We make upper-limb prostheses for children and supply them to fitting clinics. The clinics ask for a right partial-hand prosthesis, driven by the wrist, for children of eight to ten who have lost thumb and fingers but keep a working wrist.

1. The child's wrist is the only drive: bending it closes thumb and fingers, straightening it opens them. Full closing takes no more than 40° of wrist.
2. The hand withstands 3 N m from the wrist. At a comfortable 1.5 N m it pinches an object 12 mm thick with at least 5 N.
3. All four fingers press on handles of 25 to 30 mm. The hand opens for a 65 mm drinks can and carries 0.5 kg when closed.
4. A 10 N backward push on a straight fingertip does no damage.
5. It holds a common pencil, 7 to 8 mm thick, for writing. The child can remove the pencil.
6. First size: the stump is 51 x 33 mm at the wrist and ends 42 mm ahead of the wrist axis; the forearm is 46 x 36 mm. Later hands follow each child's cast.
7. No more than 145 mm from wrist axis to straight fingertip, and 220 g complete with pencil.
8. Only soft surfaces touch the skin, in materials that pass ISO 10993-5 and -10. It lives with sweat, rain and playground sand.
9. A clinic can take up wear in each digit separately and replace worn moving parts with hand tools.
10. Volume is 300 a year. Works cost is to stay under €450 a hand, with shared tooling under €8,000 in all.
11. We have a general workshop for machining, printing, bending, welding, laminating, sewing, painting and assembly. Outside firms supply castings, mouldings, sheet metal, springs, plating, electronics and standard hardware.

The designer's answer:

**What the wrist can give**

A child's wrist supplies a short stroke and little torque, so I start there. A cord across the back of the wrist, about 24 mm from the axis, is drawn out by some 13 mm over 35° of bending. That leaves 5° of the permitted 40° unused. The lever is about 21 mm where the tips meet, so 3 N m makes 3000 / 21 = 143 N of total cord pull. In a pinch, thumb, index and middle finger take most of it, about 48 N each. The thumb opposes two fingers and takes more, so I size cords and eye for 65 N. The cord is 0.8 mm polyethylene braid rated 400 N.

The other hard case is the backward push. On the middle finger, 10 N acts 27 + 31.5 = 58.5 mm from the knuckle and makes 585 N mm. The half kilogram is only 5 N.

**Five digits that meet things at different times**

With plain cords, the first finger to touch a handle would stop the wrist and leave the others loose. Balance bars could share the pull. But the cords lie only about 9 mm apart where the adjusters sit, and a blocked finger beside a closing one differs by up to 13 mm. A bar that short would turn over.

Each cord therefore ends on its own preloaded spring under a dome on the forearm. A finger's spring starts to give at 10 N, and its nut lands on a shoulder at 35 N after 3.5 mm. With a lever of 20 to 24 mm, that is 8 to 10° of wrist. The fingers should meet a 25 to 30 mm handle within 4° of each other, so all can press. The thumb's spring works from 18 to 59 N.

A slotted nut on each spring draws its cord in by up to 7 mm. This gives the clinic a separate adjustment for every digit.

**Two joints, one motion**

Each digit has two joints. If the cord alone drove both, the thumb's end joint would depend on a cord lever of 3 mm. At 1.5 N m its cord pulls up to 32 N, which makes 96 N mm and holds only 96 / 26.5 = 3.6 N at the tip before it folds back. A longer lever there would use stroke that the root joint needs.

A crossed steel link on 5 mm arms ties the joints together, so both bend nearly alike. Two torsion springs open each digit. They give about 6.2 N mm each when it is straight. A 12 g finger with its weight 30 mm out needs 3.5 N mm, so about 1 N remains to draw the cord back.

**Steel where the knuckle is thin**

The knuckle must hold a spring, a link and a pin inside a finger 15 mm wide. A channel 7 mm wide with 1 mm walls leaves 5 mm inside. In sintered nylon, its two flanges alone would see about 10 x 71.5 / 24 = 30 MPa at the screw, before any hole is cut. That is too near the material's strength for daily knocks. I fold the channels from 1 mm stainless 304.

The bracket's nose lands on a 2 x 12 mm steel pin set 5.6 mm ahead of the pivot. Through the link, the end joint's moment of 10 x 31.5 = 315 N mm adds to the 585. The backward push so puts 900 / 5.6 = 161 N on the pin, about 7 MPa averaged on the nylon beneath. One M2 screw holds the bracket, and a tail bears on average 4.7 mm behind it. The screw sees 10 x 76.2 / 4.7 = 162 N, or 78 MPa.

**Getting cords round a stump**

The cords must pass from the back of the wrist to the palm side of each digit without touching the stump. They run in curved 3 mm channels inside the shell, in ribs with 1.5 mm of nylon round them. The thumb's cord turns through about 185°. On bare nylon, with friction of 0.25, its pull would fall by a factor of 2.2. A PTFE tube, 2.5 x 1.5 mm, at 0.06 brings this to 1.2. The tube's ends are flared so that the cord never meets an edge. On the cuff, all five cords gather in one acetal eye with bell mouths of 3 mm radius.

**Fit to the child**

The hand's shell is a closed ring round the stump, lined with firm foam moulded on the child's cast. Its ears turn outside the cuff's arms on stainless barrels. Lugs on the ears stop the wrist at both ends of its 35°. Late in the stroke the cords' lever falls to about 19 mm, and their pull rises to 3000 / 19 = 158 N. Half of that on each ear is 79 N, on 5.9 x 2.2 mm of nylon: 6 MPa, where sintered PA12 bears about 45.

The cuff's strap pulls 28 mm behind the front of the saddle's lining. At 3 N m each strap loop sees 3000 / 28 / 2 = 54 N. Foam lies under the saddle and the arch and over the whole inner face of each arm. Round pads on the arms' eyes alone would leave bare nylon beside them, only about 1.5 mm off the skin.

**A pencil needs three supports**

Fingertips alone let a pencil swivel. A silicone band stretches over the index and little fingers and carries two sleeves of 6.4 mm bore, which grip a 7 to 8 mm pencil. Between them the pencil lies in an 8.2 mm groove on a ledge under the middle knuckle. A slight bend of the wrist clamps it there.

**What 300 different hands ask of the shop**

Injection moulds for shell, cuff and segments would break the tooling budget, would fit only one child's size, and could not core the curved channels. These pieces are laser-sintered in PA12. Pivot holes are printed 0.5 mm under size and reamed. The channels open at both ends so that powder can be brushed out, and the thumb's has a window as well.

To hold cost, most of the metalwork doesn't change between digits. One bracket, one tip frame, one return spring and one pivot pin serve all five. Links are laser-cut in three lengths; pins, rollers and barrels are turned. Only the silicone caps, wrist covers and band need shared moulds. Socket screws, steel washers, stop pins, PTFE tube, cord and the dome's threaded insert are bought.

**Building and mending**

Liners and foam socket go into the shell first. Each digit is built as a unit that springs open by itself, then pushed into its pocket and screwed down. The cuff receives its nuts, springs, cord sliders and eye, and is joined to the shell by washers, barrels and screws. Cords are threaded and knotted before the fingertip caps go on. Lining, strap, dome and pencil band follow.

A coin opens the dome for adjustment. Pivot pins carry an M1.6 thread so that a screw can draw them out. The links' root pins are pressed in and have no such thread, and behind a closed cheek they couldn't be reached. So a 2.3 mm hole runs through both cheeks of each segment. With the digit out of its pocket and bent 15°, or 9° for the thumb, a 1.8 mm punch drives the 2.02 mm pin through the bracket's 2 mm holes and out, with 2.3 - 2.02 = 0.28 mm to spare in the nylon. Once the pivots are drawn too, the tip comes away with its link, whose other pin then lies free.

**Check against the brief**

1. Drive and stroke: met, 35°.
2. Strength at 3 N m: met by calculation for cords and ears; knots, brackets, cuff, strap loops and the case of one digit blocked alone, whose cord then takes nearly all the pull, to be tested. There the slider's open eye would bend at 158 x 1.8 / 0.57 = 500 MPa, over twice what soft 304 bears, so it must be welded shut or made of hard-drawn wire. Pinch: estimated at 6 N with bare joints, to be tested with the joints covered against sand.
3. Handles: all four fingers reach them, grip to be tested. Can: met, with more than 75 mm between thumb and index. Load: 5 N on one straight fingertip works on both joints, 5 x (58.5 + 31.5) = 450 N mm, and asks about 55 N of cord. The nut lands on its shoulder and the cord holds, so 0.5 kg is met by calculation, with 3.5 mm of give.
4. Backward push: met by calculation, 161 N on the stop pin. The tail's two 1 mm edges press hardest on the nylon: 715 / 4.7 = 152 N, peaking at 22 MPa of its 45. The screw then sees 78 MPa, of at least 210.
5. Pencil: size met, with an 8.2 mm groove. It slides out lengthwise; the child's pull against the tight sleeves, and writing, are to be tested.
6. Stump and forearm: met, with a 51 x 33 mm hollow that ends 42.5 mm ahead of the axis, and 46 x 36 mm inside the lining.
7. Length: met, 130 mm. Mass: estimated at 200 g with pencil, which leaves 20 g for the joints' covers and the heavier nuts of point 8; to be weighed with them.
8. Soft contact: met at rest, with foam over the whole inner face of each arm; contact in use is to be tested. Skin standards: to be tested. Sweat and rain: not shown. The bare aluminium nuts can corrode fast on their stainless threads and must become bronze or stainless. Sand: not met until the joints are covered, and then to be tested.
9. Adjustment: met, 7 mm on each cord, 3.5 mm of it left for wear as drawn. Repair: the pivot pins draw out with a screw, and a 1.8 mm punch passes the 2.3 mm holes in the cheeks to drive out the links' root pins; the repair is to be tested. How to change the wrist's pressed barrels and the hot-flared PTFE tubes with hand tools must still be worked out.
10. Cost: neither the €450 a hand nor the €8,000 of tooling is costed; both need suppliers' prices before release. Sintering without moulds and common steelwork serve it.

I accept some weak spots. On a 25 mm handle the middle finger arrives at about 30° of wrist. The last 5° raises its cord to only about 22 N, and the thumb closes over the fingers instead of on the handle. The joints are unsealed, and 1 N of spare return force won't clear much grit. That one can't stay: before release, each joint needs a cover against sand, with so little drag that the return springs still open the digit and the pinch keeps its 5 N. Their shape and material have to be worked out and tried: on a straight digit the two springs leave only 2 x 6.2 - 3.5 = 8.9 N mm over its weight, for covers and cord together. The model doesn't have these covers yet. The return springs reach about 1,260 MPa when fully bent, so their life needs a test. The pencil band should come off for other grips; left on, its sleeves fold against the palm.

design.py (build123d, millimetres) builds the pieces and their assembly, and ends with product, the parts list, where each made piece names the folder of its shop programs. Its other words: bodies: what moves as one, the first standing still; joins: how the copies of a body hold; joints: a tree, each at 0 in the pose drawn; after: joints that move first; holds_by: the pair that keeps a setting, or hand, or load; flexible: thin and springy; stops: copies that meet at the end of a range; loops: pins that close a linkage; couples: gears, screws, belts and cables; springs: their two ends; cables: drawn only; order: each copy with the way it comes from, and how far; show: about six seconds of the product at work; stands: false if it is held, hung or bolted down; mounted: what a wall, door or bench holds; comes_out: pulls right out; prop: only held or worked on; slings: cloth or cord fast to two bodies; bends: pressed aside as the other moves; in_place: wound, tied or threaded where it sits; yearly: how many are made in a year; spec: the ratings, loads, sizes and flows of such a product; tools: tool points with their payload. Part 1 of 2:

FILE: design.py
"""Child's wrist-driven partial-hand prosthesis, right hand.

Pieces of the arm are built with X along the forearm to the fingers, Y toward the thumb and Z out of
the back of the hand, about the wrist axis. Pieces of a digit are built likewise about their own pivot.
"""
import math
from bisect import bisect
from functools import cache
from itertools import accumulate

from build123d import *

WRIST_HEIGHT = 53.5
WRIST_STROKE, WRIST_BENT, WRIST_PINCH = 35, 5, 26  # from open: to the lugs, as drawn, and to where the tips meet
FINGER_STROKE, THUMB_STROKE = 90, 60

# Digits: root pivot, (roll, fan, droop) of its bracket, first segment, middle pivot to tip, side of the cord
FINGER_L, LITTLE_L, THUMB_L = 27, 25, 33
LONG_TIP, SHORT_TIP, THUMB_TIP = 31.5, 27.5, 26.5
CAP_W, THUMB_CAP_W = 13, 16
DIGITS = {
    "index": ((69.5, 28.5, 9.5), (-6, 4, 6), FINGER_L, SHORT_TIP, -1),
    "middle": ((71.5, 9.5, 11.5), (2, 2, -6), FINGER_L, LONG_TIP, -1),
    "ring": ((69.5, -9, 10), (4, 3, -4), FINGER_L, LONG_TIP, -1),
    "little": ((64.5, -26.5, 8.5), (5.5, 4.5, 0), LITTLE_L, SHORT_TIP, 1),
    "thumb": ((34.5, 9, -42), (172, -8.5, -56.5), THUMB_L, THUMB_TIP, -1),
}
FINGERS = list(DIGITS)[:4]
# The knuckle's angle as drawn, and in the fist at the end of the wrist's stroke
BENDS = {"index": (15, 70), "middle": (15, 76), "ring": (15, 76), "little": (15, 71), "thumb": (9, 52)}

# Folded steel channels and the crossed link
SHEET, BEND_R, CHANNEL_W = 1, 1, 7
BRACKET_TOP, BRACKET_BACK, BRACKET_FRONT, BRACKET_LOW = 7, -15.5, 5, -1.5
BRACKET_TAIL, TAIL_TOP = -20.5, 1.5
POCKET_PLAY, POCKET_LEAD, SCREW_WAY_D = 0.3, 0.5, 2.8  # a side, for a print within 0.25 and a fold within 0.3
BRACKET_HUB, BRACKET_NOSE, HEEL_LOW = 3.5, 6.8, -6
BRACKET_SCREW_X, BRACKET_SCREW_SEAT, THUMB_SCREW_SEAT = -13, -4.4, 9
SCREW_WASHER_D, SCREW_WASHER_T = 5, 0.3  # ISO 7089 M2
ROOT_FACE = -7.3
FRAME_TOP, FRAME_BACK, FRAME_FRONT, FRAME_LOW = 4.6, 3, 13.5, -2
LOBE_R, CORE_PIN = 2.3, (10.5, 0.3)
LINK_ARM, LINK_ROOT_ANGLE, LINK_TIP_ANGLE = 5, 30, 60
LINK_T, LINK_W, LINK_EYE_R, LINK_HOLE = 1.5, 2, 2.2, 2.1
PIVOT_HOLE, PIVOT_D, PIVOT_L, PIVOT_FAR = 2.5, 2.45, 13, 6
PIVOT_SEAT, PIVOT_KNURL_D, PIVOT_KNURL_L = 3.2, 3.3, 3
PULL_THREAD, PULL_DEEP, PULL_DRILL, PULL_DRILL_DEEP = 1.6, 2.5, 1.25, 3.2
STOP_PIN, STOP_PIN_D, STOP_PIN_L, STOP_PIN_HOLE = (5.6, -0.7), 2, 12, 2.05  # ISO 2338, bedded in epoxy
DOWEL_Z, DOWEL_HOLE, DOWEL_D, DOWEL_SLOT_W, DOWEL_SLOT_DEEP = 1.75, 3.5, 3.53, 0.5, 0.6
CROSS_HOLE, CROSS_PIN_D, PIN_CHAMFER = 2, 2.02, 0.2  # the cheeks and caps cover their ends, save the root pins' at the bend where they are driven out: there the press fit alone holds them
SIDE_PLAY, SLOT_PLAY = 0.3, 0.2
HOLE_STOCK, REAMER_SHORT = 0.5, 0.5  # holes that are drilled or reamed are sintered so much under size; a blind one's last half millimetre is left as sintered

# First segments, pads and tips
SEGMENT_W, LITTLE_W, THUMB_W, KNUCKLE_R, JOINT_R = 15, 14, 16, 6.5, 5.3
ROOT_FORK, TIP_FORK, TIP_NOTCH = 8.2, 7.8, 3.4
FINGER_PAD_X, THUMB_PAD_X, PAD_L, PAD_W, PAD_T, PAD_SEAT = 12.7, 16.5, 7.5, 10, 1.5, -5.8
THUMB_PAD_W, THUMB_PAD_T, THUMB_PULP = 12, 3, 1.3  # pad and cap stand proud of the steel at the thumb's end joint
CORD_D, CORD_WAY_D, CORD_Y, CORD_Z = 0.8, 1.3, 1.65, -3.7
BELL_R, THUMB_BELL_R, BELL_RISE, FAR_BELL_RISE = 2.5, 5, 1.4, 0.35
EXIT_X = -9.3
# Where each liner ends, as y and z from the pivot, and its heading there along the loaded cord, as fan and droop
CORD_EXITS = {"index": (-4.5, -8.5, 13, 6), "middle": (-4.5, -7.5, 13, 12), "ring": (-4.5, -7.5, 13, 12), "little": (4.5, -8.5, -13, 6), "thumb": (-2, -9.5, 1, 6)}
ROLLER_D, ROLLER_W, ROLLER_ROOT, ROLLER_GROOVE = 4.4, 1.6, 3.2, 0.9
KNOT_X, KNOT_W, KNOT_TOP, KNOT_Z, KNOT_HOLE = (9.5, 12.5), 5.8, -1.7, -2.9, 1
CAP_BASE, CAP_WALL, CAP_STRETCH = 6, 1.3, 0.3
CAP_RIB_X, CAP_RIB_W, CAP_RIB = 17, 2, 0.5

# Return springs, wound 60 degrees tight when the digit is straight: 6.2 N mm there, 15.5 N mm and 1270 MPa at a right angle
WIRE, COIL_R, COIL_TURNS, COIL_PITCH, STEEL_LEG, SEAT_LEG, PRELOAD = 0.5, 1.85, 8, 0.53, 10, 10.5, 60

# Skins, as rows of x, y0, y1, z0, z1, the fullness of the section on its -Y and +Y sides, and how far the palm bellies below z0
SHELL_ROWS = [(12, -32, 33, -16, 28, 2.2, 2.4, 4.5), (24, -32, 36, -16, 27.5, 2.2, 2.7, 2.5), (38, -33, 37, -13, 25.5, 2.6, 3.1, 0),
              (52, -34.3, 37, -8, 23, 3.4, 3.8, 0), (68, -33.5, 35.5, 0, 20, 4.2, 4.2, 3)]
SHELL_FRONT, SHELL_BROW = [(54, -39), (64, 7), (59, 39)], 0.12
EAR_ROWS = [(-12, 23.5, 37.5, -13, 12, 3, 3), (4, 23.5, 37.5, -13, 12, 3, 3), (16, 23, 35.5, -9, 13.5, 2.6, 2.6), (32, 24, 31, 0, 11, 2.2, 2.2)]
DOME_ROWS = [(-77, -28, 28, 4, 34, 2.5, 2.5), (-58, -27.5, 27.5, 4, 34, 2.5, 2.5), (-44, -25, 25, 4.5, 33.5, 2.6, 2.6), (-33, -22.5, 22.5, 6.5, 31.5, 2.9, 2.9), (-24, -19, 19, 9.5, 28.5, 3.2, 3.2)]
ROOM_ROWS = [(11, -29, 29.5, -10, 24.5, 2.1, 2.2, 8.5), (24, -29.5, 33, -10.5, 25, 2.2, 2.7, 5.5), (38, -28, 34.5, -9, 23, 2.6, 3.1, 1.5), (46.5, -20, 34.5, -6.5, 21, 2.8, 3.5, 1)]
STUMP_ROWS = [(11, -25.5, 25.5, -6.5, 18, 2.1, 2.1, 8.5), (24, -25, 25, -6, 17.5, 2.1, 2.1, 6.5), (36, -24, 24.5, -4.5, 15.5, 2.2, 2.3, 3.5), (42.5, -21.5, 24, -2.5, 14, 2.3, 2.5, 2.5)]
# Thumb mound, as rows of centre, roll, fan, droop, half width, half depth and fullness
MOUND_ROWS = [(28, 31, 10, 0, 0, 90, 3, 14, 2.2), (27.5, 29.5, 0, 0, 0, 87, 5.5, 14, 2.2), (26.5, 24.5, -9, 0, 0, 80, 8.5, 11.5, 2.2),
              (26, 16.5, -18.5, -2, 2, 73, 11.5, 10.5, 2.4), (26.5, 11.5, -27.5, -5, 5, 64, 9.5, 11.5, 2.5)]

# Shell and socket
SHELL_BACK = 12
CHANNEL_D, CHANNEL_WALL, LINER_D, LINER_BORE = 3, 1.5, 2.5, 1.5
RIBS_PART, RIB_WEB = 18, 22.5
FLARE_R, FLARE_ANGLE, FLARE_LAP, MOUTH_D, MOUTH_SEAT = 2.5, 45, 0.05, 4.2, 0.8
# The cords' channels, from the wrist on
CORD_WAYS = {
    "index": [(12.5, 11, 23), (27.5, 15, 23.5), (33, 16.5, 23), (40.5, 18.5, 20), (45, 19.5, 16), (52.5, 21, 8)],
    "middle": [(12.5, 3.5, 24.5), (16.5, 3.5, 25), (29, 2, 24), (36, 1, 22.5), (46, 1.5, 15.5), (53, 2.5, 9)],
    "ring": [(12.5, -4, 24.5), (20, -6.5, 24.5), (31.5, -12, 22.5), (41, -16, 18), (46, -16.5, 13), (56, -15, 3.5)],
    "little": [(12.5, -11.5, 23.5), (19.5, -13.5, 23), (33.5, -17.5, 20), (41, -19.5, 17), (43, -20, 15), (50, -21.5, 2.5)],
    "thumb": [(13, 18, 21.5), (20, 24, 20.5), (27, 33, 8.5), (29.5, 30.5, -3.5), (31, 24, -13), (32, 20, -18)],
}
WINDOW = (22.5, 21.5, 25)
ROOM_END, STUMP_END, SOCKET_RIM_R = 8, 6.5, 2.5
VENT_D, VENTS = 3, [(x, y) for x in (19, 25, 31) for y in (-14, -8, -2)]
BALL, BALL_SLOPE, BALL_TOP = (42, -11), 45, -0.5  # the palm slopes up to the fingers
PALM_PAD_AT, PALM_PAD_L, PALM_PAD_Y, PALM_PAD_T = 0.5, 10, (-14, 18), 3
REST_SIDE, REST_Y, REST_R = [(58, 0), (62, -12.2), (66.6, -12.2), (65, 0)], (-0.5, 17), 0.8
SLEEVE_ROOM, SLEEVE_ROOM_D = (-12, -0.8, -12.5), 11  # the middle of its end, from the index pivot
GROOVE_D, GROOVE_AHEAD = 8.2, 0.55  # for pencils to 8

# Wrist
ARM_IN, ARM_OUT, ARM_R, EAR_FLOOR, END_PLAY = 27, 31, 11, 2.2, 0.2
WRIST_PAD_D, WRIST_PAD_T = 21, 1.5  # as far apart as the stump is wide
WASHER_BORE, WASHER_D, WASHER_T = 6.5, 13, 0.5
EAR_IN = ARM_OUT + WASHER_T + END_PLAY
BARREL_HOLE, BARREL_D, BARREL_KNURL_D, BARREL_HEAD_D, BARREL_HEAD_T = 6, 5.9, 6.1, 11, 1
BARREL_END = EAR_IN + EAR_FLOOR + END_PLAY
WRIST_CAP_D, WRIST_CAP_H, WRIST_CAP_BORE, WRIST_CAP_BEAD = 12, 3.8, 9.6, 0.6
STOP_R, STOP_HALF_ANGLE, STOP_GUARD = (7, 13), 24, 1

# Cuff
ARCH_X, ARCH_TOP, ARCH_R = (-26.5, -17.5), 21, 17  # corners thickened so that nylon bears the wrist's 3 N m
NECK_BACK, NECK_W, NECK_R, NECK_LOW = -43, 54, 14, 8
FOREARM_R, FOREARM_Y, FOREARM_Z = 18, 5, -2
LINING_T, LINING_X, LINING_GAP = 3, (-70, -27), 3
FLAP_X, FLAP_Z = -ARM_R - SLOT_PLAY, (-8.5, 9)  # the lining runs on under the arch and over the arms, as far as the wrist pads, and keeps them off the skin
ARCH_INNER_R = FOREARM_R + LINING_T
ARCH_UNDER = FOREARM_Z + ARCH_INNER_R
PLATE_T, PLATE_BACK, PLATE_LOW = 2, -70, 12
DECK_LOW, DECK, DECK_WAIST, DOME_RIM, DOME_WALL = 20.6, 22, 17.5, 21, 1.4
STRAP_T, STRAP_W, STRAP_X = 1, 20, -55
LOOP_Y, LOOP_Z, LOOP_D, LOOP_POST = 26, 16, 3.6, 4
LOOP_CORNER, LOOP_CORNER_R = (28.5, 18), 2
LOOP_ROOT, KEEL_DEEP, KEEL_W, KEEL_R = 22, 3.8, 2.2, 0.6
STRAP_LAPS = (35, 86)  # degrees of the sewn end and of the hook-and-loop end
EYE_X, EYE_Z, EYE_SEAT, EYE_D, EYE_L = -24, 24.5, 4, 4.1, 4
EYE_BORE, EYE_RIM_D, EYE_RIM = 2.5, 5, 0.8
EYE_R, EYE_RISES = 3, (0.8, 0.45)  # its bell mouths, behind and in front
# The adjusters' lanes fan out behind the eye, the thumb's in the middle. Places along a lane are measured from the fan's centre
FAN_X, FAN_STEP, LANES = -16.5, 10.5, dict(zip(DIGITS, (2, 1, -1, -2, 0)))
IN_EYE = dict(zip(DIGITS, (72, -72, -144, 144, 0)))  # where each cord lies in the eye, in degrees from the thumb's side
GUIDE_FRONT, GUIDE_TOP, BLOCK_FRONT, BLOCK_WALL, BLOCK_Z = 20, 23.8, 35.5, 2.5, (19.5, 25)
LANE_WALL, LANE_BOSS_D, LANE_HOLE = 1.3, 6, 2.5
SLIDER_WIRE, SLIDER_R, SLIDER_BENDS, SLIDER_L, SLIDER_THREAD, SLIDER_SET = 1.8, 1.8, (60, 285), 16.5, 14, 3.5  # M2, set anywhere from 0 to 7
NUT_D, NUT_L, NUT_THREAD, NUT_BORE, FLANGE_D, FLANGE_T = 3.2, 8.5, 5, 2.1, 7, 1.5
NUT_HEAD_D, NUT_HEAD_H, NUT_SLOT_W, NUT_SLOT_DEEP = 4.5, 2.5, 0.8, 1.2
KEEPER_W, KEEPER_H = 9.6, 8.5
# Grip springs, as wire, outer diameter, active coils and free length. A finger's gives from 10 N on and its nut lands at 35 N;
# the thumb's, which opposes two fingers, from 18 to 59 N
FINGER_SPRING, THUMB_SPRING = (0.8, 5, 7, 14), (1, 5.6, 5.5, 13.6)
GRIP_L, FINGER_GIVE, THUMB_GIVE = 12.5, 3.5, 2.5
GRIP_SEAT = BLOCK_FRONT + BLOCK_WALL
FLANGE_AT = GRIP_SEAT + GRIP_L
GUSSET_W, GUSSET_T = 13, 2
BUTTON_X, BUTTON_D, BUTTON_H, BUTTON_SEAT, BUTTON_STUD, POST_TOP = -58, 14, 2, 31.9, 4.2, 30.7
BUTTON_EDGE, BUTTON_NECK_D, BUTTON_NECK_L, POST_D, INSERT_L = 1.1, 2.3, 1.2, 8.4, 3
COIN_SLOT_W, COIN_SLOT_DEEP, COIN_SLOT_L = 2, 1, 10

# Pencil band, as rows of its middle and its half width. It is moulded in this curve, with rings and sleeves under size
BAND_T, BAND_EYE_T, BAND_END = 2.4, 3.6, 7
BAND_ROWS = [(76, 23.5, 15.5, 6.5, 1, -4.5), (76, 29.5, 16.5, 6.5, 0.5, -4), (75.5, 35.5, 14.5, 6.5, -0.5, -3), (76, 38.5, 10.5, 5.5, -1, -1.5), (77.5, 38, 5, 4.5, -1, 0), (77.5, 36, -2, 4, -1, 0),
             (75, 30.5, -8.5, 4, 0, -1), (73.5, 21.5, -12, 3.5, 0.5, -1), (73, 8.5, -14.5, 3.5, 0.5, -1), (73.5, -8, -16, 3.5, 0, -1), (74.5, -21.5, -16, 3, 0, -1.5), (74.5, -31, -13, 3, 0, -1.5),
             (75.5, -33, -4, 3, 0, -1), (75.5, -34, 8, 4.5, 0.5, -1), (74.5, -31, 14.5, 5.5, 1.5, -2), (72.5, -24.5, 16.5, 6, 2, -3), (70.5, -17.5, 16.5, 6, 2, -3.5)]
BAND_EYES = [((75.5, 33.5, 16), (0.6, 0.4, 0.7), 6, 2.4, 1.5), ((73.5, -25, 17), (0.6, 0.1, 0.8), 4, 2.2, 0.6)]  # middle, axis, half length, half width, sag
BAND_LIPS = [(-4.5, -0.1, 0), (-2, 0, 0.7), (0, 0.1, 1), (1.2, 0.4, 1), (2.2, 1.2, 0.8), (3, 2.2, 0)]  # height, flare and share of the sag
RING_TOPS, RING_T, RING_TIGHT, RING_Z, RING_R = {"index": 7.8, "little": 9.2}, 1.4, 0.6, (-7, 6.2), (3.4, 5.5)
RING_SIDE = [(6.5, 10), (7.5, -9), (14.5, -9), (9.5, 10)]
SLEEVE_BORE, SLEEVE_D, SLEEVE_L, SLEEVE_AT = 6.4, 9.6, 9, {"index": 79.5, "little": 22}  # stretched by a pencil of 7 to 8
PENCIL_D, PENCIL_L, FERRULE_L = 7, 164.5, 12
PENCIL_FOOT, PENCIL_HEAD = (69, -53, -17), (67, 110, 5.5)

ARM = Plane((0, 0, WRIST_HEIGHT), x_dir=(0, -1, 0), z_dir=(-1, 0, 0)).location
LOW, ACROSS, FLIP = (Align.CENTER, Align.CENTER, Align.MIN), Rot(-90, 0, 0), Rot(180, 0, 0)


# Places

def spot(frame, *p):
    return (frame * Pos(*p)).position


def polar(r, degrees):
    return r * math.cos(math.radians(degrees)), r * math.sin(math.radians(degrees))


ROOT_PIN, TIP_PIN = polar(LINK_ARM, LINK_ROOT_ANGLE), polar(LINK_ARM, -LINK_TIP_ANGLE)


def stroke(name):
    return THUMB_STROKE if name == "thumb" else FINGER_STROKE


def give(name):
    return THUMB_GIVE if name == "thumb" else FINGER_GIVE


def bent(name):
    return BENDS[name][0]


def ratio(name):
    return (BENDS[name][1] - bent(name)) / (WRIST_STROKE - WRIST_BENT)


def link_length(name):
    return math.dist(ROOT_PIN, (DIGITS[name][2] + TIP_PIN[0], TIP_PIN[1]))


def linkage(name, knuckle):
    """The middle joint's angle, and the link's droop in the first segment, at a knuckle angle."""
    length, (ax, az) = DIGITS[name][2], polar(LINK_ARM, LINK_ROOT_ANGLE + knuckle)
    span = math.hypot(length - ax, az)
    arm = 180 + math.degrees(math.atan2(az, length - ax) - math.acos((span**2 + LINK_ARM**2 - link_length(name) ** 2) / (2 * span * LINK_ARM)))
    bx, bz = polar(LINK_ARM, -arm)
    return arm - LINK_TIP_ANGLE, math.degrees(math.atan2(az - bz, length + bx - ax))


def aimed(roll, fan, droop):
    return Rot(roll, 0, 0) * Rot(0, 0, fan) * Rot(0, droop, 0)


def root(name):
    """The frame of a digit's bracket in the hand."""
    return Pos(DIGITS[name][0]) * aimed(*DIGITS[name][1])


def first_frame(name):
    """The frame of a digit's first segment in the hand."""
    return root(name) * Rot(0, bent(name), 0)


def leg_rise(web):
    """The angle at which a spring's leg seats in the bend under a channel's web."""
    aside = COIL_TURNS * COIL_PITCH / 2 - (CHANNEL_W / 2 - SHEET - BEND_R)
    high = web - SHEET - BEND_R + math.sqrt((BEND_R - WIRE / 2) ** 2 - aside**2)
    return math.degrees(math.asin(high / math.hypot(STEEL_LEG, COIL_R)) - math.atan2(COIL_R, STEEL_LEG))


def in_segment(name):
    """Where the tip, the link and both springs lie in a digit's first segment."""
    middle, droop = linkage(name, bent(name))
    ax, az = polar(LINK_ARM, LINK_ROOT_ANGLE + bent(name))
    tip = Pos(DIGITS[name][2], 0, 0) * Rot(0, middle, 0)
    return {"segment": Pos(), "tip": tip, "link": Pos(ax, 0, az) * Rot(0, droop, 0),
            "root spring": Rot(0, leg_rise(BRACKET_TOP) - bent(name), 0), "tip spring": tip * Rot(0, -leg_rise(FRAME_TOP), 0) * Rot(0, 0, 180)}


def place(name, what=None):
    return ARM * (first_frame(name) * in_segment(name)[what] if what else root(name))


def on_axis(side, y):
    """On a hinge's axis, with Z pointing to one side."""
    return Pos(0, side * y, 0) * Rot(-90 * side, 0, 0)


# Flowing bodies

def eased(rows, steps, s):
    """The row at s, on curves that pass through the given rows and never overshoot them."""
    rates = [[(v - u) / h for u, v in zip(a, b)] for a, b, h in zip(rows, rows[1:], steps)]
    slopes = [rates[0], *([2 * p * q / (p + q) if p * q > 0 else 0 for p, q in zip(a, b)] for a, b in zip(rates, rates[1:])), rates[-1]]
    k = 0
    while k < len(steps) - 1 and s > steps[k]:
        s, k = s - steps[k], k + 1
    t, h = s / steps[k], steps[k]
    return [(1 + 2 * t) * (1 - t) ** 2 * a + t * (1 - t) ** 2 * h * p + t * t * (3 - 2 * t) * b + t * t * (t - 1) * h * q for a, b, p, q in zip(rows[k], rows[k + 1], slopes[k], slopes[k + 1])]


def row_at(rows, x):
    return eased(rows, [b[0] - a[0] for a, b in zip(rows, rows[1:])], x - rows[0][0])


def evenly(rows, count, apart=math.dist):
    """Rows at even steps along a fine list of rows: a loft through uneven sections bulges."""
    run = [0, *accumulate(apart(a, b) for a, b in zip(rows, rows[1:]))]
    spots = [(min(bisect(run, s := run[-1] * k / (count - 1)), len(rows) - 1) - 1, s) for k in range(count)]
    return [[p + (q - p) * (s - run[i]) / (run[i + 1] - run[i]) for p, q in zip(rows[i], rows[i + 1])] for i, s in spots]


def oval(a, b, n0, n1, count=24):
    """Points round an oval of half sizes a and b. Fullness 2 is an ellipse, 6 nearly square."""
    fine = []
    for turn in range(-90, 271):
        c, s = polar(1, turn)
        n = n1 if c > 0 else n0
        fine.append(polar((abs(c) ** n + abs(s) ** n) ** (-1 / n), turn))
    return [(a * p, b * q) for p, q in evenly(fine, count + 1)[:-1]]


def skin(rings):
    return Solid.make_loft([Wire([Edge.make_spline(r, periodic=True, parameters=list(range(len(r) + 1)))]) for r in rings])


def body(rows, start=None, end=None, count=20, around=24):
    """A smooth solid along X through rows. start and end are (depth, narrowing) of a rounded end: 1 gives a dome, less a barrel about Y."""
    fine = []
    for k in range(201):
        x, y0, y1, z0, z1, n0, n1, *belly = row_at(rows, rows[0][0] + (rows[-1][0] - rows[0][0]) * (1 - math.cos(k * math.pi / 200)) / 2)
        a, b = (y1 - y0) / 2, (z1 - z0) / 2
        below = 1 + sum(belly) / b
        for how, left in ((start, x - rows[0][0]), (end, rows[-1][0] - x)):
            if how and left < how[0]:
                f = math.sqrt(1 - 0.985 * (1 - left / how[0]) ** 2)
                a, b = a * (1 - how[1] * (1 - f)), b * f
        fine.append((x, a, b, (y0 + y1) / 2, (z0 + z1) / 2, below, n0, n1))
    return skin([[Vector(x, y + p, z + q * (below if q < 0 else 1)) for p, q in oval(a, b, *n, around)] for x, a, b, y, z, below, *n in evenly(fine, count, lambda p, q: math.dist(p[:3], q[:3]))])


def inset(rows, wall, first, last):
    """The rows of the room behind a wall, from x = first to x = last."""
    rows = [row_at(rows, first), *(r for r in rows if first + 3 < r[0] < last - 3), row_at(rows, last)]
    return [(x, y0 + wall, y1 - wall, z0 + wall, z1 - wall, *n) for x, y0, y1, z0, z1, *n in rows]


def block(x0, x1, y0, y1, z0, z1):
    return Solid.make_box(abs(x1 - x0), abs(y1 - y0), abs(z1 - z0), Plane((min(x0, x1), min(y0, y1), min(z0, z1))))


def rod(d, a, b):
    way = Vector(b) - Vector(a)
    return Solid.make_cylinder(d / 2, way.length, Plane(Vector(a), z_dir=way))


def sector(r0, r1, low, high, y0, y1):
    """Part of a ring about the wrist axis, between two angles above X."""
    return Solid.revolve(block(r0, r1, y0, y1, 0, 1).faces().sort_by(Axis.Z)[0].rotate(Axis.Y, -high), high - low, Axis.Y)


def pipe(d, path, count=16):
    planes = [Plane(path @ t, x_dir=(path % t).cross(Vector(0, 1, 0)), z_dir=path % t) for t in (k / count for k in range(count + 1))]
    return skin([[plane.from_local_coords(polar(d / 2, 30 * k)) for k in range(12)] for plane in planes])


def mouths(path):
    """Planes at both ends of a path, facing outward."""
    return Plane(path @ 0, z_dir=-(path % 0)), Plane(path @ 1, z_dir=path % 1)


def bell_length(r, rise):
    return math.sqrt(r**2 - (r - rise) ** 2)


def fairlead(bore, length, *bells):
    """A cord's way along Z, which opens at both ends in a bell of (radius, rise)."""
    (r0, rise0), (r1, rise1) = bells
    with BuildPart() as way:
        with BuildSketch(Plane.XZ):
            with BuildLine():
                first = RadiusArc((bore / 2 + rise0, 0), (bore / 2, bell_length(r0, rise0)), r0)
                last = RadiusArc((bore / 2, length - bell_length(r1, rise1)), (bore / 2 + rise1, length), r1)
                Line(first @ 1, last @ 0)
                Polyline(last @ 1, (0, length), (0, 0), first @ 0)
            make_face()
        revolve(axis=Axis.Z)
    return way.part


# Digits

def channel_section(top, low, play=0.0):
    """A folded channel seen along its length."""
    with BuildSketch(Plane.YZ) as section:
        for half, high, r, mode in ((CHANNEL_W / 2 + play, top + play, BEND_R + SHEET, Mode.ADD), (CHANNEL_W / 2 - SHEET - play, top - SHEET, BEND_R, Mode.SUBTRACT)):
            with BuildLine():
                FilletPolyline((-half, low), (-half, high), (half, high), (half, low), radius=r)
                Line((half, low), (-half, low))
            make_face(mode=mode)
    return section.sketch


def bracket_flange():
    """Nose and heel are the digit's limiters; the tail takes a backward push to the floor of the pocket."""
    top = BRACKET_TOP - BEND_R - SHEET
    with BuildSketch() as flange:
        with BuildLine():
            Polyline((0, -BRACKET_HUB), (-BRACKET_HUB, -BRACKET_HUB), (-BRACKET_HUB, HEEL_LOW), (-BRACKET_HUB - 2, HEEL_LOW), (ROOT_FACE + 0.3, BRACKET_LOW),
                     (BRACKET_TAIL, BRACKET_LOW), (BRACKET_TAIL, TAIL_TOP), (BRACKET_BACK, top), (BRACKET_FRONT, top))
            corner = RadiusArc((BRACKET_FRONT, top), (BRACKET_NOSE, top + BRACKET_FRONT - BRACKET_NOSE), BRACKET_NOSE - BRACKET_FRONT)
            Polyline(corner @ 1, (BRACKET_NOSE, 0), (BRACKET_HUB, 0))
            RadiusArc((BRACKET_HUB, 0), (0, -BRACKET_HUB), BRACKET_HUB)
        make_face()
        chamfer(flange.vertices().sort_by_distance((BRACKET_TAIL, BRACKET_LOW, 0))[0], 0.5)
        fillet([flange.vertices().sort_by_distance((BRACKET_NOSE, 0, 0))[0], *flange.vertices().group_by(Axis.Y)[0]], 0.3)
        with Locations(STOP_PIN):
            Circle(STOP_PIN_D / 2, mode=Mode.SUBTRACT)  # seats on the stop pin
    return flange.sketch


def frame_flange():
    top = FRAME_TOP - BEND_R - SHEET
    back = Vector(polar(1, -90 - LINK_TIP_ANGLE + math.degrees(math.asin((top - LOBE_R) / LINK_ARM))))
    with BuildSketch() as flange:
        with BuildLine():
            side = Polyline((0, top), (FRAME_FRONT, top), (FRAME_FRONT, FRAME_LOW), (TIP_PIN[0] + LOBE_R, FRAME_LOW), (TIP_PIN[0] + LOBE_R, TIP_PIN[1]))
            lobe = ThreePointArc(side @ 1, (TIP_PIN[0], TIP_PIN[1] - LOBE_R), Vector(TIP_PIN) + back * LOBE_R)
            Line(lobe @ 1, back * top)
            ThreePointArc(back * top, (-top, 0), (0, top))
        make_face()
        chamfer(flange.vertices().sort_by_distance((FRAME_FRONT, FRAME_LOW, 0))[0], 0.6)
        fillet(flange.vertices().sort_by_distance((TIP_PIN[0] + LOBE_R, FRAME_LOW, 0))[0], 1)
    return flange.sketch


BRACKET_HOLES = [((0, 0), PIVOT_HOLE), (ROOT_PIN, CROSS_HOLE), ((BRACKET_SCREW_X, DOWEL_Z), DOWEL_HOLE)]
FRAME_HOLES = [((0, 0), PIVOT_HOLE), (TIP_PIN, CROSS_HOLE), (CORE_PIN, CROSS_HOLE)]


def channel(flange, top, back, front, holes):
    with BuildPart() as folded:
        extrude(channel_section(top, top - BEND_R - SHEET - 1).moved(Pos(back, 0, 0)), front - back, dir=(1, 0, 0))
        for y in (-CHANNEL_W / 2, CHANNEL_W / 2 - SHEET):
            extrude(flange.moved(Pos(0, y, 0) * Rot(90, 0, 0)), SHEET, dir=(0, 1, 0))
        for (x, z), d in holes:
            add(rod(d, (x, -CHANNEL_W, z), (x, CHANNEL_W, z)), mode=Mode.SUBTRACT)
    return folded.part


def make_knuckle_bracket():
    with BuildPart() as bracket:
        add(channel(bracket_flange(), BRACKET_TOP, BRACKET_BACK, BRACKET_FRONT, BRACKET_HOLES))
        with Locations((BRACKET_SCREW_X, 0, BRACKET_TOP)):
            Hole(1.2, 2 * SHEET)  # passes the thumb's M2 screw
    return bracket.part


def make_tip_frame():
    return channel(frame_flange(), FRAME_TOP, FRAME_BACK, FRAME_FRONT, FRAME_HOLES)


def link_outline(name):
    length = link_length(name)
    with BuildSketch() as outline:
        Rectangle(length, LINK_W, align=(Align.MIN, Align.CENTER))
        with Locations((0, 0), (length, 0)):
            Circle(LINK_EYE_R)
        fillet([v for v in outline.vertices() if abs(abs(v.Y) - LINK_W / 2) < 0.01], 2)
    return outline.sketch


def link(name):
    with BuildPart() as bar:
        extrude(link_outline(name), LINK_T)
        with Locations((0, 0, LINK_T), (link_length(name), 0, LINK_T)):
            Hole(LINK_HOLE / 2)
    return bar.part


def make_finger_link():
    return link("index")


def make_little_link():
    return link("little")


def make_thumb_link():
    return link("thumb")


def plain_pin(d, length):
    with BuildPart() as pin:
        Cylinder(d / 2, length, align=LOW)
        chamfer(pin.edges().filter_by(GeomType.CIRCLE), PIN_CHAMFER)
    return pin.part


def make_cross_pin():
    return plain_pin(CROSS_PIN_D, CHANNEL_W)


def make_pivot_pin():
    """The knurled end bites into one cheek; the plain end runs in the steel and rests in the other. An M1.6 screw draws it out for repairs."""
    with BuildPart() as pin:
        Cylinder(PIVOT_D / 2, PIVOT_L, align=LOW)
        chamfer(pin.edges().sort_by(Axis.Z)[-1], PIN_CHAMFER)
        Cylinder(PIVOT_KNURL_D / 2, PIVOT_KNURL_L, align=LOW)
        chamfer(pin.edges().filter_by(GeomType.CIRCLE).group_by(SortBy.RADIUS)[-1].sort_by(Axis.Z)[-1], PIN_CHAMFER)
        for d, deep in ((PULL_THREAD, PULL_DEEP), (PULL_DRILL, PULL_DRILL_DEEP)):
            Cylinder(d / 2, deep, align=LOW, mode=Mode.SUBTRACT)
    return pin.part


def make_cord_roller():
    """Runs beside the link on the tip's cross pin, and keeps the cord 3 from the end joint's pivot."""
    with BuildPart() as roller:
        add(make_ring(LINK_HOLE, ROLLER_D, 0, ROLLER_W))
        add(make_ring(ROLLER_ROOT, ROLLER_D, (ROLLER_W - ROLLER_GROOVE) / 2, (ROLLER_W + ROLLER_GROOVE) / 2), mode=Mode.SUBTRACT)
    return roller.part


def make_cross_dowel():
    """The nut by which a screw draws its bracket onto the seat in the shell. Its slot lies along the thread, and the press tool's blade clocks it."""
    with BuildPart() as dowel:
        Cylinder(DOWEL_D / 2, CHANNEL_W, align=LOW)
        chamfer(dowel.edges().filter_by(GeomType.CIRCLE), PIN_CHAMFER)
        with Locations(Pos(0, 0, CHANNEL_W / 2) * ACROSS):
            Hole(1)  # M2
        Box(DOWEL_SLOT_W, 2 * DOWEL_D, DOWEL_SLOT_DEEP, align=LOW, mode=Mode.SUBTRACT)
    return dowel.part


def make_return_spring():
    """Both legs leave the coil on the back side of the pivot, so bending the digit winds it tighter."""
    half, steps = COIL_TURNS * COIL_PITCH / 2, COIL_TURNS * 12
    coil = [(polar(COIL_R, 30 * k)[1], COIL_PITCH * k / 12 - half, polar(COIL_R, 30 * k)[0]) for k in range(steps + 1)]
    points = [*((-STEEL_LEG * k / 9, -half, COIL_R) for k in range(9, 0, -1)), *coil, *((SEAT_LEG * k / 12, half, COIL_R) for k in range(1, 13))]
    path = Edge.make_spline(points)
    with BuildPart() as spring:
        with BuildSketch(Plane(path @ 0, z_dir=path % 0)):
            Circle(WIRE / 2)
        sweep(path=Wire([path.trim(k / 20, (k + 1) / 20) for k in range(20)]))
    return spring.part


def pin_side(name):
    """Pins go in from the little-finger side, which for the thumb is its own +Y."""
    return 1 if name == "thumb" else -1


def pad_x(name):
    return THUMB_PAD_X if name == "thumb" else FINGER_PAD_X


def half_width(name):
    return {"thumb": THUMB_W, "little": LITTLE_W}.get(name, SEGMENT_W) / 2


def cord_spots(name):
    """In a first segment: both ends of the cord's straight way under the pad."""
    return [Vector(pad_x(name) + end * (FINGER_PAD_X - ROOT_FORK), DIGITS[name][4] * CORD_Y, CORD_Z) for end in (-1, 1)]


def bell_r(name):
    return THUMB_BELL_R if name == "thumb" else BELL_R


def segment(name, stock=0.0):
    """With stock: as sintered, before its holes are drilled and reamed."""
    length, inside, pad = DIGITS[name][2], in_segment(name), pad_x(name)
    w, fork, entry = half_width(name), CHANNEL_W / 2 + SIDE_PLAY, pin_side(name)
    mouth, far = cord_spots(name)
    rows = [(-KNUCKLE_R, -w, w, -KNUCKLE_R, KNUCKLE_R, 5, 5), (3, -w, w, -KNUCKLE_R, KNUCKLE_R, 4.6, 4.6), (length * 0.6, 0.5 - w, w - 0.5, -6, 5, 3.4, 3.4),
            (length, -w, w, -JOINT_R, JOINT_R, 4.4, 4.4), (length + JOINT_R, -w, w, -JOINT_R, JOINT_R, 4.6, 4.6)]
    with BuildPart() as phalanx:
        add(body(rows, (KNUCKLE_R, 0.17), (JOINT_R, 0.17), 26))
        # Flat seat of the pad
        add(block(pad - PAD_L / 2 - 0.1, pad + PAD_L / 2 + 0.1, -10, 10, -10, PAD_SEAT), mode=Mode.SUBTRACT)
        extrude(pad_outline(name).moved(Pos(pad, 0, PAD_SEAT)), 3)
        # Fork over the bracket; its shelf beds the stop pin from cheek to cheek and meets the bracket's heel
        add(block(-10, ROOT_FORK, -fork, fork, -10, 10), mode=Mode.SUBTRACT)
        add(block(BRACKET_HUB + SIDE_PLAY, ROOT_FORK + 1, -fork - 1, fork + 1, -BRACKET_HUB, STOP_PIN[1]))
        # Fork over the tip frame, long on the palm side, the slots before and behind the pad, and the way of the link
        add(block(length - TIP_NOTCH, length + 10, -fork, fork, -10, 10), mode=Mode.SUBTRACT)
        add(block(length - TIP_FORK, length, -fork, fork, -10, 1.3), mode=Mode.SUBTRACT)
        add(block(far.X, length, -2.8, 2.8, -10, -1), mode=Mode.SUBTRACT)
        add(block(0, mouth.X, -2.8, 2.8, -10, -BRACKET_HUB), mode=Mode.SUBTRACT)
        add(block(0, length, -LINK_T / 2 - SIDE_PLAY, LINK_T / 2 + SIDE_PLAY, -LINK_EYE_R - 0.2, LINK_EYE_R + 0.2).moved(inside["link"]), mode=Mode.SUBTRACT)
        # Seats for the springs' legs
        for spring in ("root spring", "tip spring"):
            add(block(0, SEAT_LEG + 0.5, 0, CHANNEL_W / 2 - SHEET, COIL_R - 2.2, COIL_R + WIRE / 2).moved(inside[spring]), mode=Mode.SUBTRACT)
        # Blind holes of the pivots and the stop pin, and the way of the link's root pin, open at both ends so that a punch can drive it out
        for x in (0, length):
            for d, start, end in ((PIVOT_SEAT - stock, -10, 0), (PIVOT_HOLE - stock, 0, PIVOT_FAR - REAMER_SHORT), (PIVOT_HOLE, PIVOT_FAR - REAMER_SHORT, PIVOT_FAR)):
                add(rod(d, (x, -entry * start, 0), (x, -entry * end, 0)), mode=Mode.SUBTRACT)
        add(rod(STOP_PIN_HOLE - stock, (STOP_PIN[0], entry * 10, STOP_PIN[1]), (STOP_PIN[0], -entry * STOP_PIN_L / 2, STOP_PIN[1])), mode=Mode.SUBTRACT)
        add(rod(CROSS_HOLE + 0.3, spot(inside["link"], 0, -entry * 10, 0), spot(inside["link"], 0, entry * 10, 0)), mode=Mode.SUBTRACT)
        # The cord's way. It turns on a polished bell at each end: toward the palm at the knuckle, toward the back at the roller
        way = fairlead(CORD_WAY_D, far.X - mouth.X, (bell_r(name), BELL_RISE), (BELL_R, FAR_BELL_RISE)).moved(Pos(mouth) * Rot(0, 90, 0) * Rot(0, 0, 180))
        add(way.cut(block(0, pad, -w, w, -BRACKET_HUB, 0).cut(rod(CORD_WAY_D, mouth, far))), mode=Mode.SUBTRACT)
    return phalanx.part


def make_finger_segment():
    return segment("index")


def make_little_segment():
    return segment("little")


def make_thumb_segment():
    return segment("thumb")


def pad_outline(name):
    with BuildSketch() as outline:
        RectangleRounded(PAD_L, THUMB_PAD_W if name == "thumb" else PAD_W, 1.5)
    return outline.sketch


def make_grip_pad():
    with BuildPart() as pad:
        extrude(pad_outline("index"), PAD_T)
    return pad.part


def make_thumb_pad():
    with BuildPart() as pad:
        extrude(pad_outline("thumb"), THUMB_PAD_T)
    return pad.part


def cap_rows(name):
    tip, (w, pulp) = DIGITS[name][3], (THUMB_CAP_W / 2, THUMB_PULP) if name == "thumb" else (CAP_W / 2, 0)
    return [(CAP_BASE, -w, w, -6.3 - pulp, 6, 3.2, 3.2), (12, -w, w, -6 - pulp, 6, 3, 3), (tip * 0.7, 0.1 - w, w - 0.1, -6.5 - pulp, 5.2, 2.4, 2.4), (tip, -w, w, -8.5, 3.5, 2.2, 2.2)]


def core_body(name, wall, first):
    return body(inset(cap_rows(name), wall, first, DIGITS[name][3] - wall), end=(7 - wall, 1))


def cap_rib(name, play=0.0):
    """The rib inside a cap, which lies in a groove of the core."""
    _, y0, y1, z0, z1, *_ = row_at(cap_rows(name), CAP_RIB_X)
    with BuildPart() as rib:
        with BuildSketch(Plane.YZ.offset(CAP_RIB_X)):
            with Locations((0, (z0 + z1) / 2)):
                Rectangle(20, 20)
                Ellipse((y1 - y0) / 2 - CAP_WALL - CAP_RIB, (z1 - z0) / 2 - CAP_WALL - CAP_RIB, mode=Mode.SUBTRACT)
        extrude(amount=CAP_RIB_W / 2 + play, both=True)
    return rib.part


def cap_hollow(name):
    return core_body(name, CAP_WALL, CAP_BASE - 1).cut(cap_rib(name))


def core(name, stock=0.0):
    with BuildPart() as bone:
        add(core_body(name, CAP_WALL - CAP_STRETCH, CAP_BASE))
        add(cap_rib(name, SIDE_PLAY), mode=Mode.SUBTRACT)
        extrude(channel_section(FRAME_TOP, FRAME_LOW - 0.1, 0.1), FRAME_FRONT, dir=(1, 0, 0), mode=Mode.SUBTRACT)
        add(block(0, FRAME_FRONT, -10, 10, FRAME_TOP - SHEET, 10), mode=Mode.SUBTRACT)
        for side in (1, -1):
            add(block(0, FRAME_FRONT, side * (CHANNEL_W / 2 - SHEET), side * 10, 2.4, 10), mode=Mode.SUBTRACT)
        add(block(0, STEEL_LEG + 0.2, -CHANNEL_W / 2, CHANNEL_W / 2, 2, 10), mode=Mode.SUBTRACT)
        add(rod(LINK_HOLE - stock, (CORE_PIN[0], -10, CORE_PIN[1]), (CORE_PIN[0], 10, CORE_PIN[1])), mode=Mode.SUBTRACT)
        # The cord's knot lies in a pocket under the cap, reached from either side of the link
        add(block(*KNOT_X, -KNOT_W / 2, KNOT_W / 2, -10, KNOT_TOP), mode=Mode.SUBTRACT)
        add([rod(KNOT_HOLE, (0, y, KNOT_Z), (KNOT_X[0], y, KNOT_Z)) for y in (-CORD_Y, CORD_Y)], mode=Mode.SUBTRACT)
    return bone.part


def cap_body(name):
    return body(cap_rows(name), end=(7, 1))


def cap(name):
    with BuildPart() as sleeve:
        add(cap_body(name))
        add(cap_hollow(name), mode=Mode.SUBTRACT)
    return sleeve.part


def make_long_core():
    return core("middle")


def make_short_core():
    return core("index")


def make_thumb_core():
    return core("thumb")


def make_long_cap():
    return cap("middle")


def make_short_cap():
    return cap("index")


def make_thumb_cap():
    return cap("thumb")


# Hand

def cord_exit(name):
    """Where a cord leaves the shell, on the palm side of its bracket."""
    return Vector(EXIT_X, *CORD_EXITS[name][:2])


@cache
def cord_way(name):
    """Both ends point along the cord as it lies in a grip, so that it doesn't bear on the liner's lips."""
    first = Vector(CORD_WAYS[name][0]) - spot(Rot(0, WRIST_BENT - WRIST_PINCH, 0), EYE_X, 0, EYE_Z)
    last = spot(root(name) * aimed(0, *CORD_EXITS[name][2:]), 1, 0, 0) - root(name).position
    return Edge.make_spline([*map(Vector, CORD_WAYS[name]), spot(root(name), cord_exit(name))], [first.normalized(), last.normalized()], scale=False)


def make_liner(name):
    """PTFE tube, pushed through its channel and flared hot to a trumpet at both ends, so that the cord never rubs on the shell."""
    path = cord_way(name)
    with BuildPart() as flare:
        with BuildSketch(Plane.XZ):
            with BuildLine():
                inner, outer = [CenterArc((LINER_BORE / 2 + FLARE_LAP + FLARE_R, 0), r, 180, -FLARE_ANGLE) for r in (FLARE_R, FLARE_R - (LINER_D - LINER_BORE) / 2)]
                for end in (0, 1):
                    Line(inner @ end, outer @ end)
            make_face()
        revolve(axis=Axis.Z)
    with BuildPart() as liner:
        with BuildSketch(Plane(path @ 0, z_dir=path % 0)):
            Circle(LINER_D / 2)
            Circle(LINER_BORE / 2, mode=Mode.SUBTRACT)
        sweep(path=path)
        with Locations(*(end.offset(-FLARE_LAP) for end in mouths(path))):
            add(flare.part)
    return liner.part


def mound():
    roll, fan, droop = DIGITS["thumb"][1]
    rows = [*MOUND_ROWS, (*spot(root("thumb"), ROOT_FACE, 0, -1.3), roll - 180, -fan, -droop, 8.5, 11.8, 2.6)]
    steps = [math.dist(a[:3], b[:3]) for a, b in zip(rows, rows[1:])]
    rows = [eased(rows, steps, sum(steps) * k / 9) for k in range(10)]
    with BuildPart() as horn:
        add(skin([[spot(Pos(x, y, z) * aimed(*angles), 0, p, q) for p, q in oval(a, b, n, n, 16)] for x, y, z, *angles, a, b, n in rows]))
        fillet(horn.faces().filter_by(GeomType.PLANE).sort_by(Axis.Z)[0].edges(), 1)
    return horn.part


def ear(stock):
    with BuildPart() as lug:
        add(body(EAR_ROWS, start=(10, 1), count=18, around=16))
        add(block(-20, SHELL_BACK + 1.5, 0, EAR_IN, -20, 20), mode=Mode.SUBTRACT)
        # Stop lug, wrist bearing, and the cap's recess with its groove
        add(sector(*STOP_R, -STOP_HALF_ANGLE, STOP_HALF_ANGLE, ARM_IN + STOP_GUARD + 2 * END_PLAY, EAR_IN + 1))
        with Locations(on_axis(1, EAR_IN + EAR_FLOOR)):
            Hole((BARREL_HOLE - stock) / 2)
            Cylinder(WRIST_CAP_D / 2, 10, align=LOW, mode=Mode.SUBTRACT)
            Cylinder(WRIST_CAP_D / 2 + WRIST_CAP_BEAD + SLOT_PLAY, 2 * WRIST_CAP_BEAD, align=LOW, mode=Mode.SUBTRACT)
    return lug.part


def bracket_pocket(name):
    """The screw draws a finger's bracket onto the floor of its pocket and the thumb's onto the roof, where the corners centre it."""
    low, wide, high = BRACKET_LOW - 2 * POCKET_PLAY * (name == "thumb"), CHANNEL_W + 2 * POCKET_PLAY, BRACKET_TOP - BRACKET_LOW + 2 * POCKET_PLAY
    sections = []
    for x, lead in ((BRACKET_TAIL - POCKET_PLAY, 0), (ROOT_FACE - 2 * POCKET_LEAD, 0), (ROOT_FACE + 0.1, POCKET_LEAD), (0, POCKET_LEAD)):
        with BuildSketch(Plane.YZ.offset(x)) as pocket:
            with Locations((0, low + high / 2)):
                Rectangle(wide + 2 * lead, high + 2 * lead)
            fillet(pocket.vertices().group_by(Axis.Y)[-1], BEND_R + SHEET + POCKET_PLAY + lead)
            chamfer(pocket.vertices().group_by(Axis.Y)[0], POCKET_PLAY)
        sections.append(pocket.sketch)
    with BuildPart() as room:
        loft(sections, ruled=True)
        with BuildSketch(Plane.XZ):
            with Locations((-POCKET_PLAY, POCKET_PLAY)):
                Polygon((BRACKET_TAIL, TAIL_TOP), (BRACKET_BACK, BRACKET_TOP - BEND_R - SHEET), (BRACKET_BACK, 10), (BRACKET_TAIL, 10), align=None)
        extrude(amount=CHANNEL_W, both=True, mode=Mode.SUBTRACT)
    return room.part.moved(root(name))


def screw_seat(name):
    """A finger's screw goes in from the palm, the thumb's from the back of the mound."""
    return root(name) * (Pos(BRACKET_SCREW_X, 0, THUMB_SCREW_SEAT) if name == "thumb" else Pos(BRACKET_SCREW_X, 0, BRACKET_SCREW_SEAT) * FLIP)


def screw_way(name):
    return [rod(d, (0, 0, 0), (0, 0, end)).moved(screw_seat(name)) for d, end in ((SCREW_WAY_D, -6), (SCREW_WASHER_D + 2 * SLOT_PLAY, 20))]


def swing(name):
    """The room in which a finger's root turns."""
    with BuildPart() as room:
        with BuildSketch(Plane.XZ):
            SlotCenterPoint((0, -10), (0, 0), -2 * ROOT_FACE)
        extrude(amount=half_width(name) + 0.5, both=True)
    return room.part.moved(root(name))


def sleeve_room():  # runs out through the side of the shell
    """The hollow under the index knuckle into which the band's empty sleeve swings in a fist."""
    x, y, z = SLEEVE_ROOM
    with BuildPart() as room:
        with BuildSketch(Plane.XZ.offset(-y)):
            SlotCenterPoint((x / 2, z), (x, z), SLEEVE_ROOM_D)
        extrude(amount=-SEGMENT_W)
    return room.part.moved(root("index"))


def exit_boss(name):
    """Carries a finger's channel up to its knuckle."""
    at = cord_exit(name)
    return rod(MOUTH_D + 3, (ROOT_FACE + 0.5, at.Y, at.Z), at - (5, 0, 0)).moved(root(name))

def pencil_rest():
    """A ledge under the middle knuckle. The pencil lies in the groove of its front, between the band's two sleeves; a handle nests between its back and the palm pad."""
    with BuildPart() as rest:
        with BuildSketch(Plane.XZ.offset(-REST_Y[0])) as side:
            Polygon(*REST_SIDE, align=None)
            fillet(side.vertices().sort_by_distance((*REST_SIDE[1], 0))[0], 3)
        extrude(amount=REST_Y[1] - REST_Y[0], dir=Vector(PENCIL_HEAD) - Vector(PENCIL_FOOT))
        fillet(rest.edges().filter_by_position(Axis.Z, REST_SIDE[1][1], BALL_TOP), REST_R)
        add(rod(GROOVE_D, (GROOVE_AHEAD, 0, 0), (GROOVE_AHEAD, 0, PENCIL_L)).moved(pencil_frame()), mode=Mode.SUBTRACT)
    return rest.part


@cache
def stump_room():
    """The room inside the shell. Each channel runs in a rib that stands into it, and so keeps its wall toward the stump; ring and little finger share one, and a web joins them all at the wrist."""
    ribs = {name: [cord_way(name) @ 0 - (cord_way(name) % 0) * 5, *(cord_way(name) @ (k / 12) for k in range(12))] for name in DIGITS}
    between = [(a + b) / 2 for a, b in zip(ribs["ring"], ribs["little"])]
    with BuildPart() as room:
        add(body(ROOM_ROWS, end=(ROOM_END, 0.4), count=16, around=20))
        for rib in (*ribs.values(), between):
            add(pipe(CHANNEL_D + 2 * CHANNEL_WALL, Edge.make_spline(rib)), mode=Mode.SUBTRACT)
        add(block(0, RIBS_PART, CORD_WAYS["ring"][0][1], CORD_WAYS["thumb"][0][1] + CHANNEL_WALL, RIB_WEB, 30), mode=Mode.SUBTRACT)
    return room.part


def shell_body():
    with BuildPart() as shell:
        add(body(SHELL_ROWS, count=12))
        with BuildSketch(Plane.XY.offset(10)):
            with BuildLine():
                ThreePointArc(*SHELL_FRONT)
                Polyline(SHELL_FRONT[-1], (80, SHELL_FRONT[-1][1]), (80, SHELL_FRONT[0][1]), SHELL_FRONT[0])
            make_face()
        extrude(amount=30, both=True, dir=(SHELL_BROW, 0, 1), mode=Mode.SUBTRACT)
        fillet(shell.faces().sort_by(Axis.X)[-1].edges(), 1.2)
        fillet(shell.faces().sort_by(Axis.X)[0].edges(), 0.8)
        with BuildSketch(Plane.XZ):
            Polygon((80, -30), (80, BALL_TOP), *((BALL[0] + (z - BALL[1]) / math.tan(math.radians(BALL_SLOPE)), z) for z in (BALL_TOP, -30)), align=None)
        extrude(amount=50, both=True, mode=Mode.SUBTRACT)
    return shell.part


def make_shell(stock=0.0):
    """Back and palm are one closed ring, which takes the stump's push both ways."""
    with BuildPart() as shell:
        add(shell_body())
        add([exit_boss(name) for name in FINGERS])
        add([*map(swing, FINGERS), sleeve_room()], mode=Mode.SUBTRACT)
        add(pencil_rest())
        lug = ear(stock)
        add([lug, lug.mirror(Plane.XZ)])
        add(mound())
        add(stump_room(), mode=Mode.SUBTRACT)
        for name in DIGITS:
            add([bracket_pocket(name), *screw_way(name)], mode=Mode.SUBTRACT)
        # Channels, with a seat at each end for the liner's flare
        add([pipe(CHANNEL_D, cord_way(name)) for name in DIGITS], mode=Mode.SUBTRACT)
        for d, start in ((CHANNEL_D + 0.05, -0.1), (MOUTH_D, MOUTH_SEAT)):
            with Locations(*(end.offset(start) for name in DIGITS for end in mouths(cord_way(name)))):
                Cylinder(d / 2, CHANNEL_D, align=LOW, mode=Mode.SUBTRACT)
        # Window by which powder is blown from the thumb's long channel
        with BuildSketch(Plane(WINDOW, z_dir=Vector(WINDOW) - cord_way("thumb").closest_points(Vertex(WINDOW))[0])):
            SlotOverall(4.5, 1.6, rotation=75)
        extrude(amount=cord_way("thumb").distance_to(WINDOW), both=True, mode=Mode.SUBTRACT)
        add([rod(VENT_D, (x, y, 0), (x, y, -30)) for x, y in VENTS], mode=Mode.SUBTRACT)
    return shell.part


def make_socket():
    """Firm breathing foam, moulded on the cast of the stump, which it holds all round; its rounded rim stands proud of the shell's."""
    with BuildPart() as socket:
        add(stump_room())
        add(body(STUMP_ROWS, end=(STUMP_END, 0.4), count=16, around=20), mode=Mode.SUBTRACT)
        fillet(socket.faces().sort_by(Axis.X)[0].inner_wires()[0].edges(), SOCKET_RIM_R)
    return socket.part


def make_palm_pad():
    with BuildPart() as pad:
        with BuildSketch():
            RectangleRounded(PALM_PAD_L, PALM_PAD_Y[1] - PALM_PAD_Y[0], 3, align=Align.MIN)
        extrude(amount=PALM_PAD_T)
    return pad.part


# Wrist

def make_wrist_barrel():
    """Knurled where it sits in the arm, and longer than the ear is thick, so that its screw clamps no plastic."""
    with BuildPart() as barrel:
        Cylinder(BARREL_HEAD_D / 2, BARREL_HEAD_T, align=LOW)
        Cylinder(BARREL_KNURL_D / 2, ARM_OUT - ARM_IN, align=LOW)
        Cylinder(BARREL_D / 2, BARREL_END - ARM_IN, align=LOW)
        chamfer(barrel.edges().filter_by(GeomType.CIRCLE).sort_by(Axis.Z)[-1], PIN_CHAMFER)
        Hole(1.5)  # M3
    return barrel.part


def make_thrust_washer():
    return make_ring(WASHER_BORE, WASHER_D, 0, WASHER_T)


def make_wrist_pad():
    """Foam over the barrel's head and the flat of the arm, back to the lining's flap. It fits either side."""
    with BuildPart() as pad:
        with BuildSketch():
            with BuildLine():
                eye = CenterArc((0, 0), WRIST_PAD_D / 2, -105, 210)
                back = (eye @ 1).Y - ((eye @ 1).X + ARM_R) * math.tan(math.radians(15))
                Polyline(eye @ 1, (-ARM_R, back), (-ARM_R, -back), eye @ 0)
            make_face()
        extrude(amount=WRIST_PAD_T)
    return pad.part


def wrist_cap_body():
    r, bead = WRIST_CAP_D / 2, WRIST_CAP_BEAD
    with BuildPart() as plug:
        with BuildSketch(Plane.XZ):
            Polygon((0, 0), (r - 0.1, 0), (r + bead, 1.5 * bead), (r + bead, 2 * bead), (r, 2 * bead), (r, WRIST_CAP_H), (0, WRIST_CAP_H), align=None)
        revolve(axis=Axis.Z)
        fillet(plug.edges().filter_by(GeomType.CIRCLE).sort_by(Axis.Z)[-1], 0.8)
    return plug.part


def wrist_cap_hollow():
    return rod(WRIST_CAP_BORE, (0, 0, 0), (0, 0, WRIST_CAP_H - 1))


def make_wrist_cap():
    with BuildPart() as plug:
        add(wrist_cap_body())
        add(wrist_cap_hollow(), mode=Mode.SUBTRACT)
    return plug.part


# Cuff

def forearm_oval(grown):
    with BuildSketch(Plane.YZ) as section:
        with Locations((0, FOREARM_Z)):
            SlotCenterToCenter(2 * FOREARM_Y, 2 * (FOREARM_R + grown))
    return section.sketch


def dome_body(wall):
    return body(inset(DOME_ROWS, wall, DOME_ROWS[0][0] + wall, DOME_ROWS[-1][0] - wall), start=(17 - wall, 0.55))


def yoke():
    """The arch over the wrist, and the two arms that reach forward from it."""
    with BuildPart() as arch:
        with BuildSketch(Plane.YZ):
            for half, top, r, mode in ((ARM_OUT, ARCH_TOP, ARCH_R, Mode.ADD), (FOREARM_Y + ARCH_INNER_R, ARCH_UNDER, ARCH_INNER_R, Mode.SUBTRACT)):
                with Locations((0, top)):
                    RectangleRounded(2 * half, 70, r, align=(Align.CENTER, Align.MAX), mode=mode)
        extrude(amount=30, both=True)
        with BuildSketch(Plane.XZ):
            with BuildLine():
                eye = CenterArc((0, 0), ARM_R, -105, 220)
                FilletPolyline(eye @ 0, (ARCH_X[0], (eye @ 0).Y + ((eye @ 0).X - ARCH_X[0]) * math.tan(math.radians(15))), (ARCH_X[0], 30), radius=11)
                FilletPolyline(eye @ 1, (ARCH_X[1], (eye @ 1).Y - ((eye @ 1).X - ARCH_X[1]) * math.tan(math.radians(25))), (ARCH_X[1], 30), radius=4.5)
                Line((ARCH_X[0], 30), (ARCH_X[1], 30))
            make_face()
        extrude(amount=40, both=True, mode=Mode.INTERSECT)
        # The eyes are flat on the skin side, for their pads
        with BuildSketch():
            with Locations((ARCH_X[1] + 0.5, 0)):
                RectangleRounded(60, 2 * ARM_IN, -ARCH_X[1] - 0.5 - ARM_R, align=(Align.MIN, Align.CENTER))
        extrude(amount=ARCH_TOP, both=True, mode=Mode.SUBTRACT)
        rim = [f for f in arch.faces() if f.geom_type == GeomType.PLANE and abs(f.normal_at().Y) < 0.1 and abs(f.normal_at().Z) < 0.999 or f.geom_type == GeomType.CYLINDER and abs(f.normal_at().Y) < 0.01]
        fillet([e for f in rim for e in f.edges() if sum(e in g.edges() for g in rim) == 1], 0.8)
    return arch.part


def lane(name, at=0.0):
    """On the axis of a cord's lane, with Z pointing away from the eye and X down."""
    return Pos(FAN_X, 0, EYE_Z) * Rot(0, 0, 180 - FAN_STEP * LANES[name]) * Pos(at, 0, 0) * Rot(0, 90, 0)


def trough(d, start, end):
    """Room for a round part in a lane, open to the top."""
    with BuildPart() as room:
        with BuildSketch(Plane.XY.offset(start)):
            SlotCenterPoint((-d, 0), (0, 0), d + 2 * SIDE_PLAY)
        extrude(amount=end - start)
    return room.part
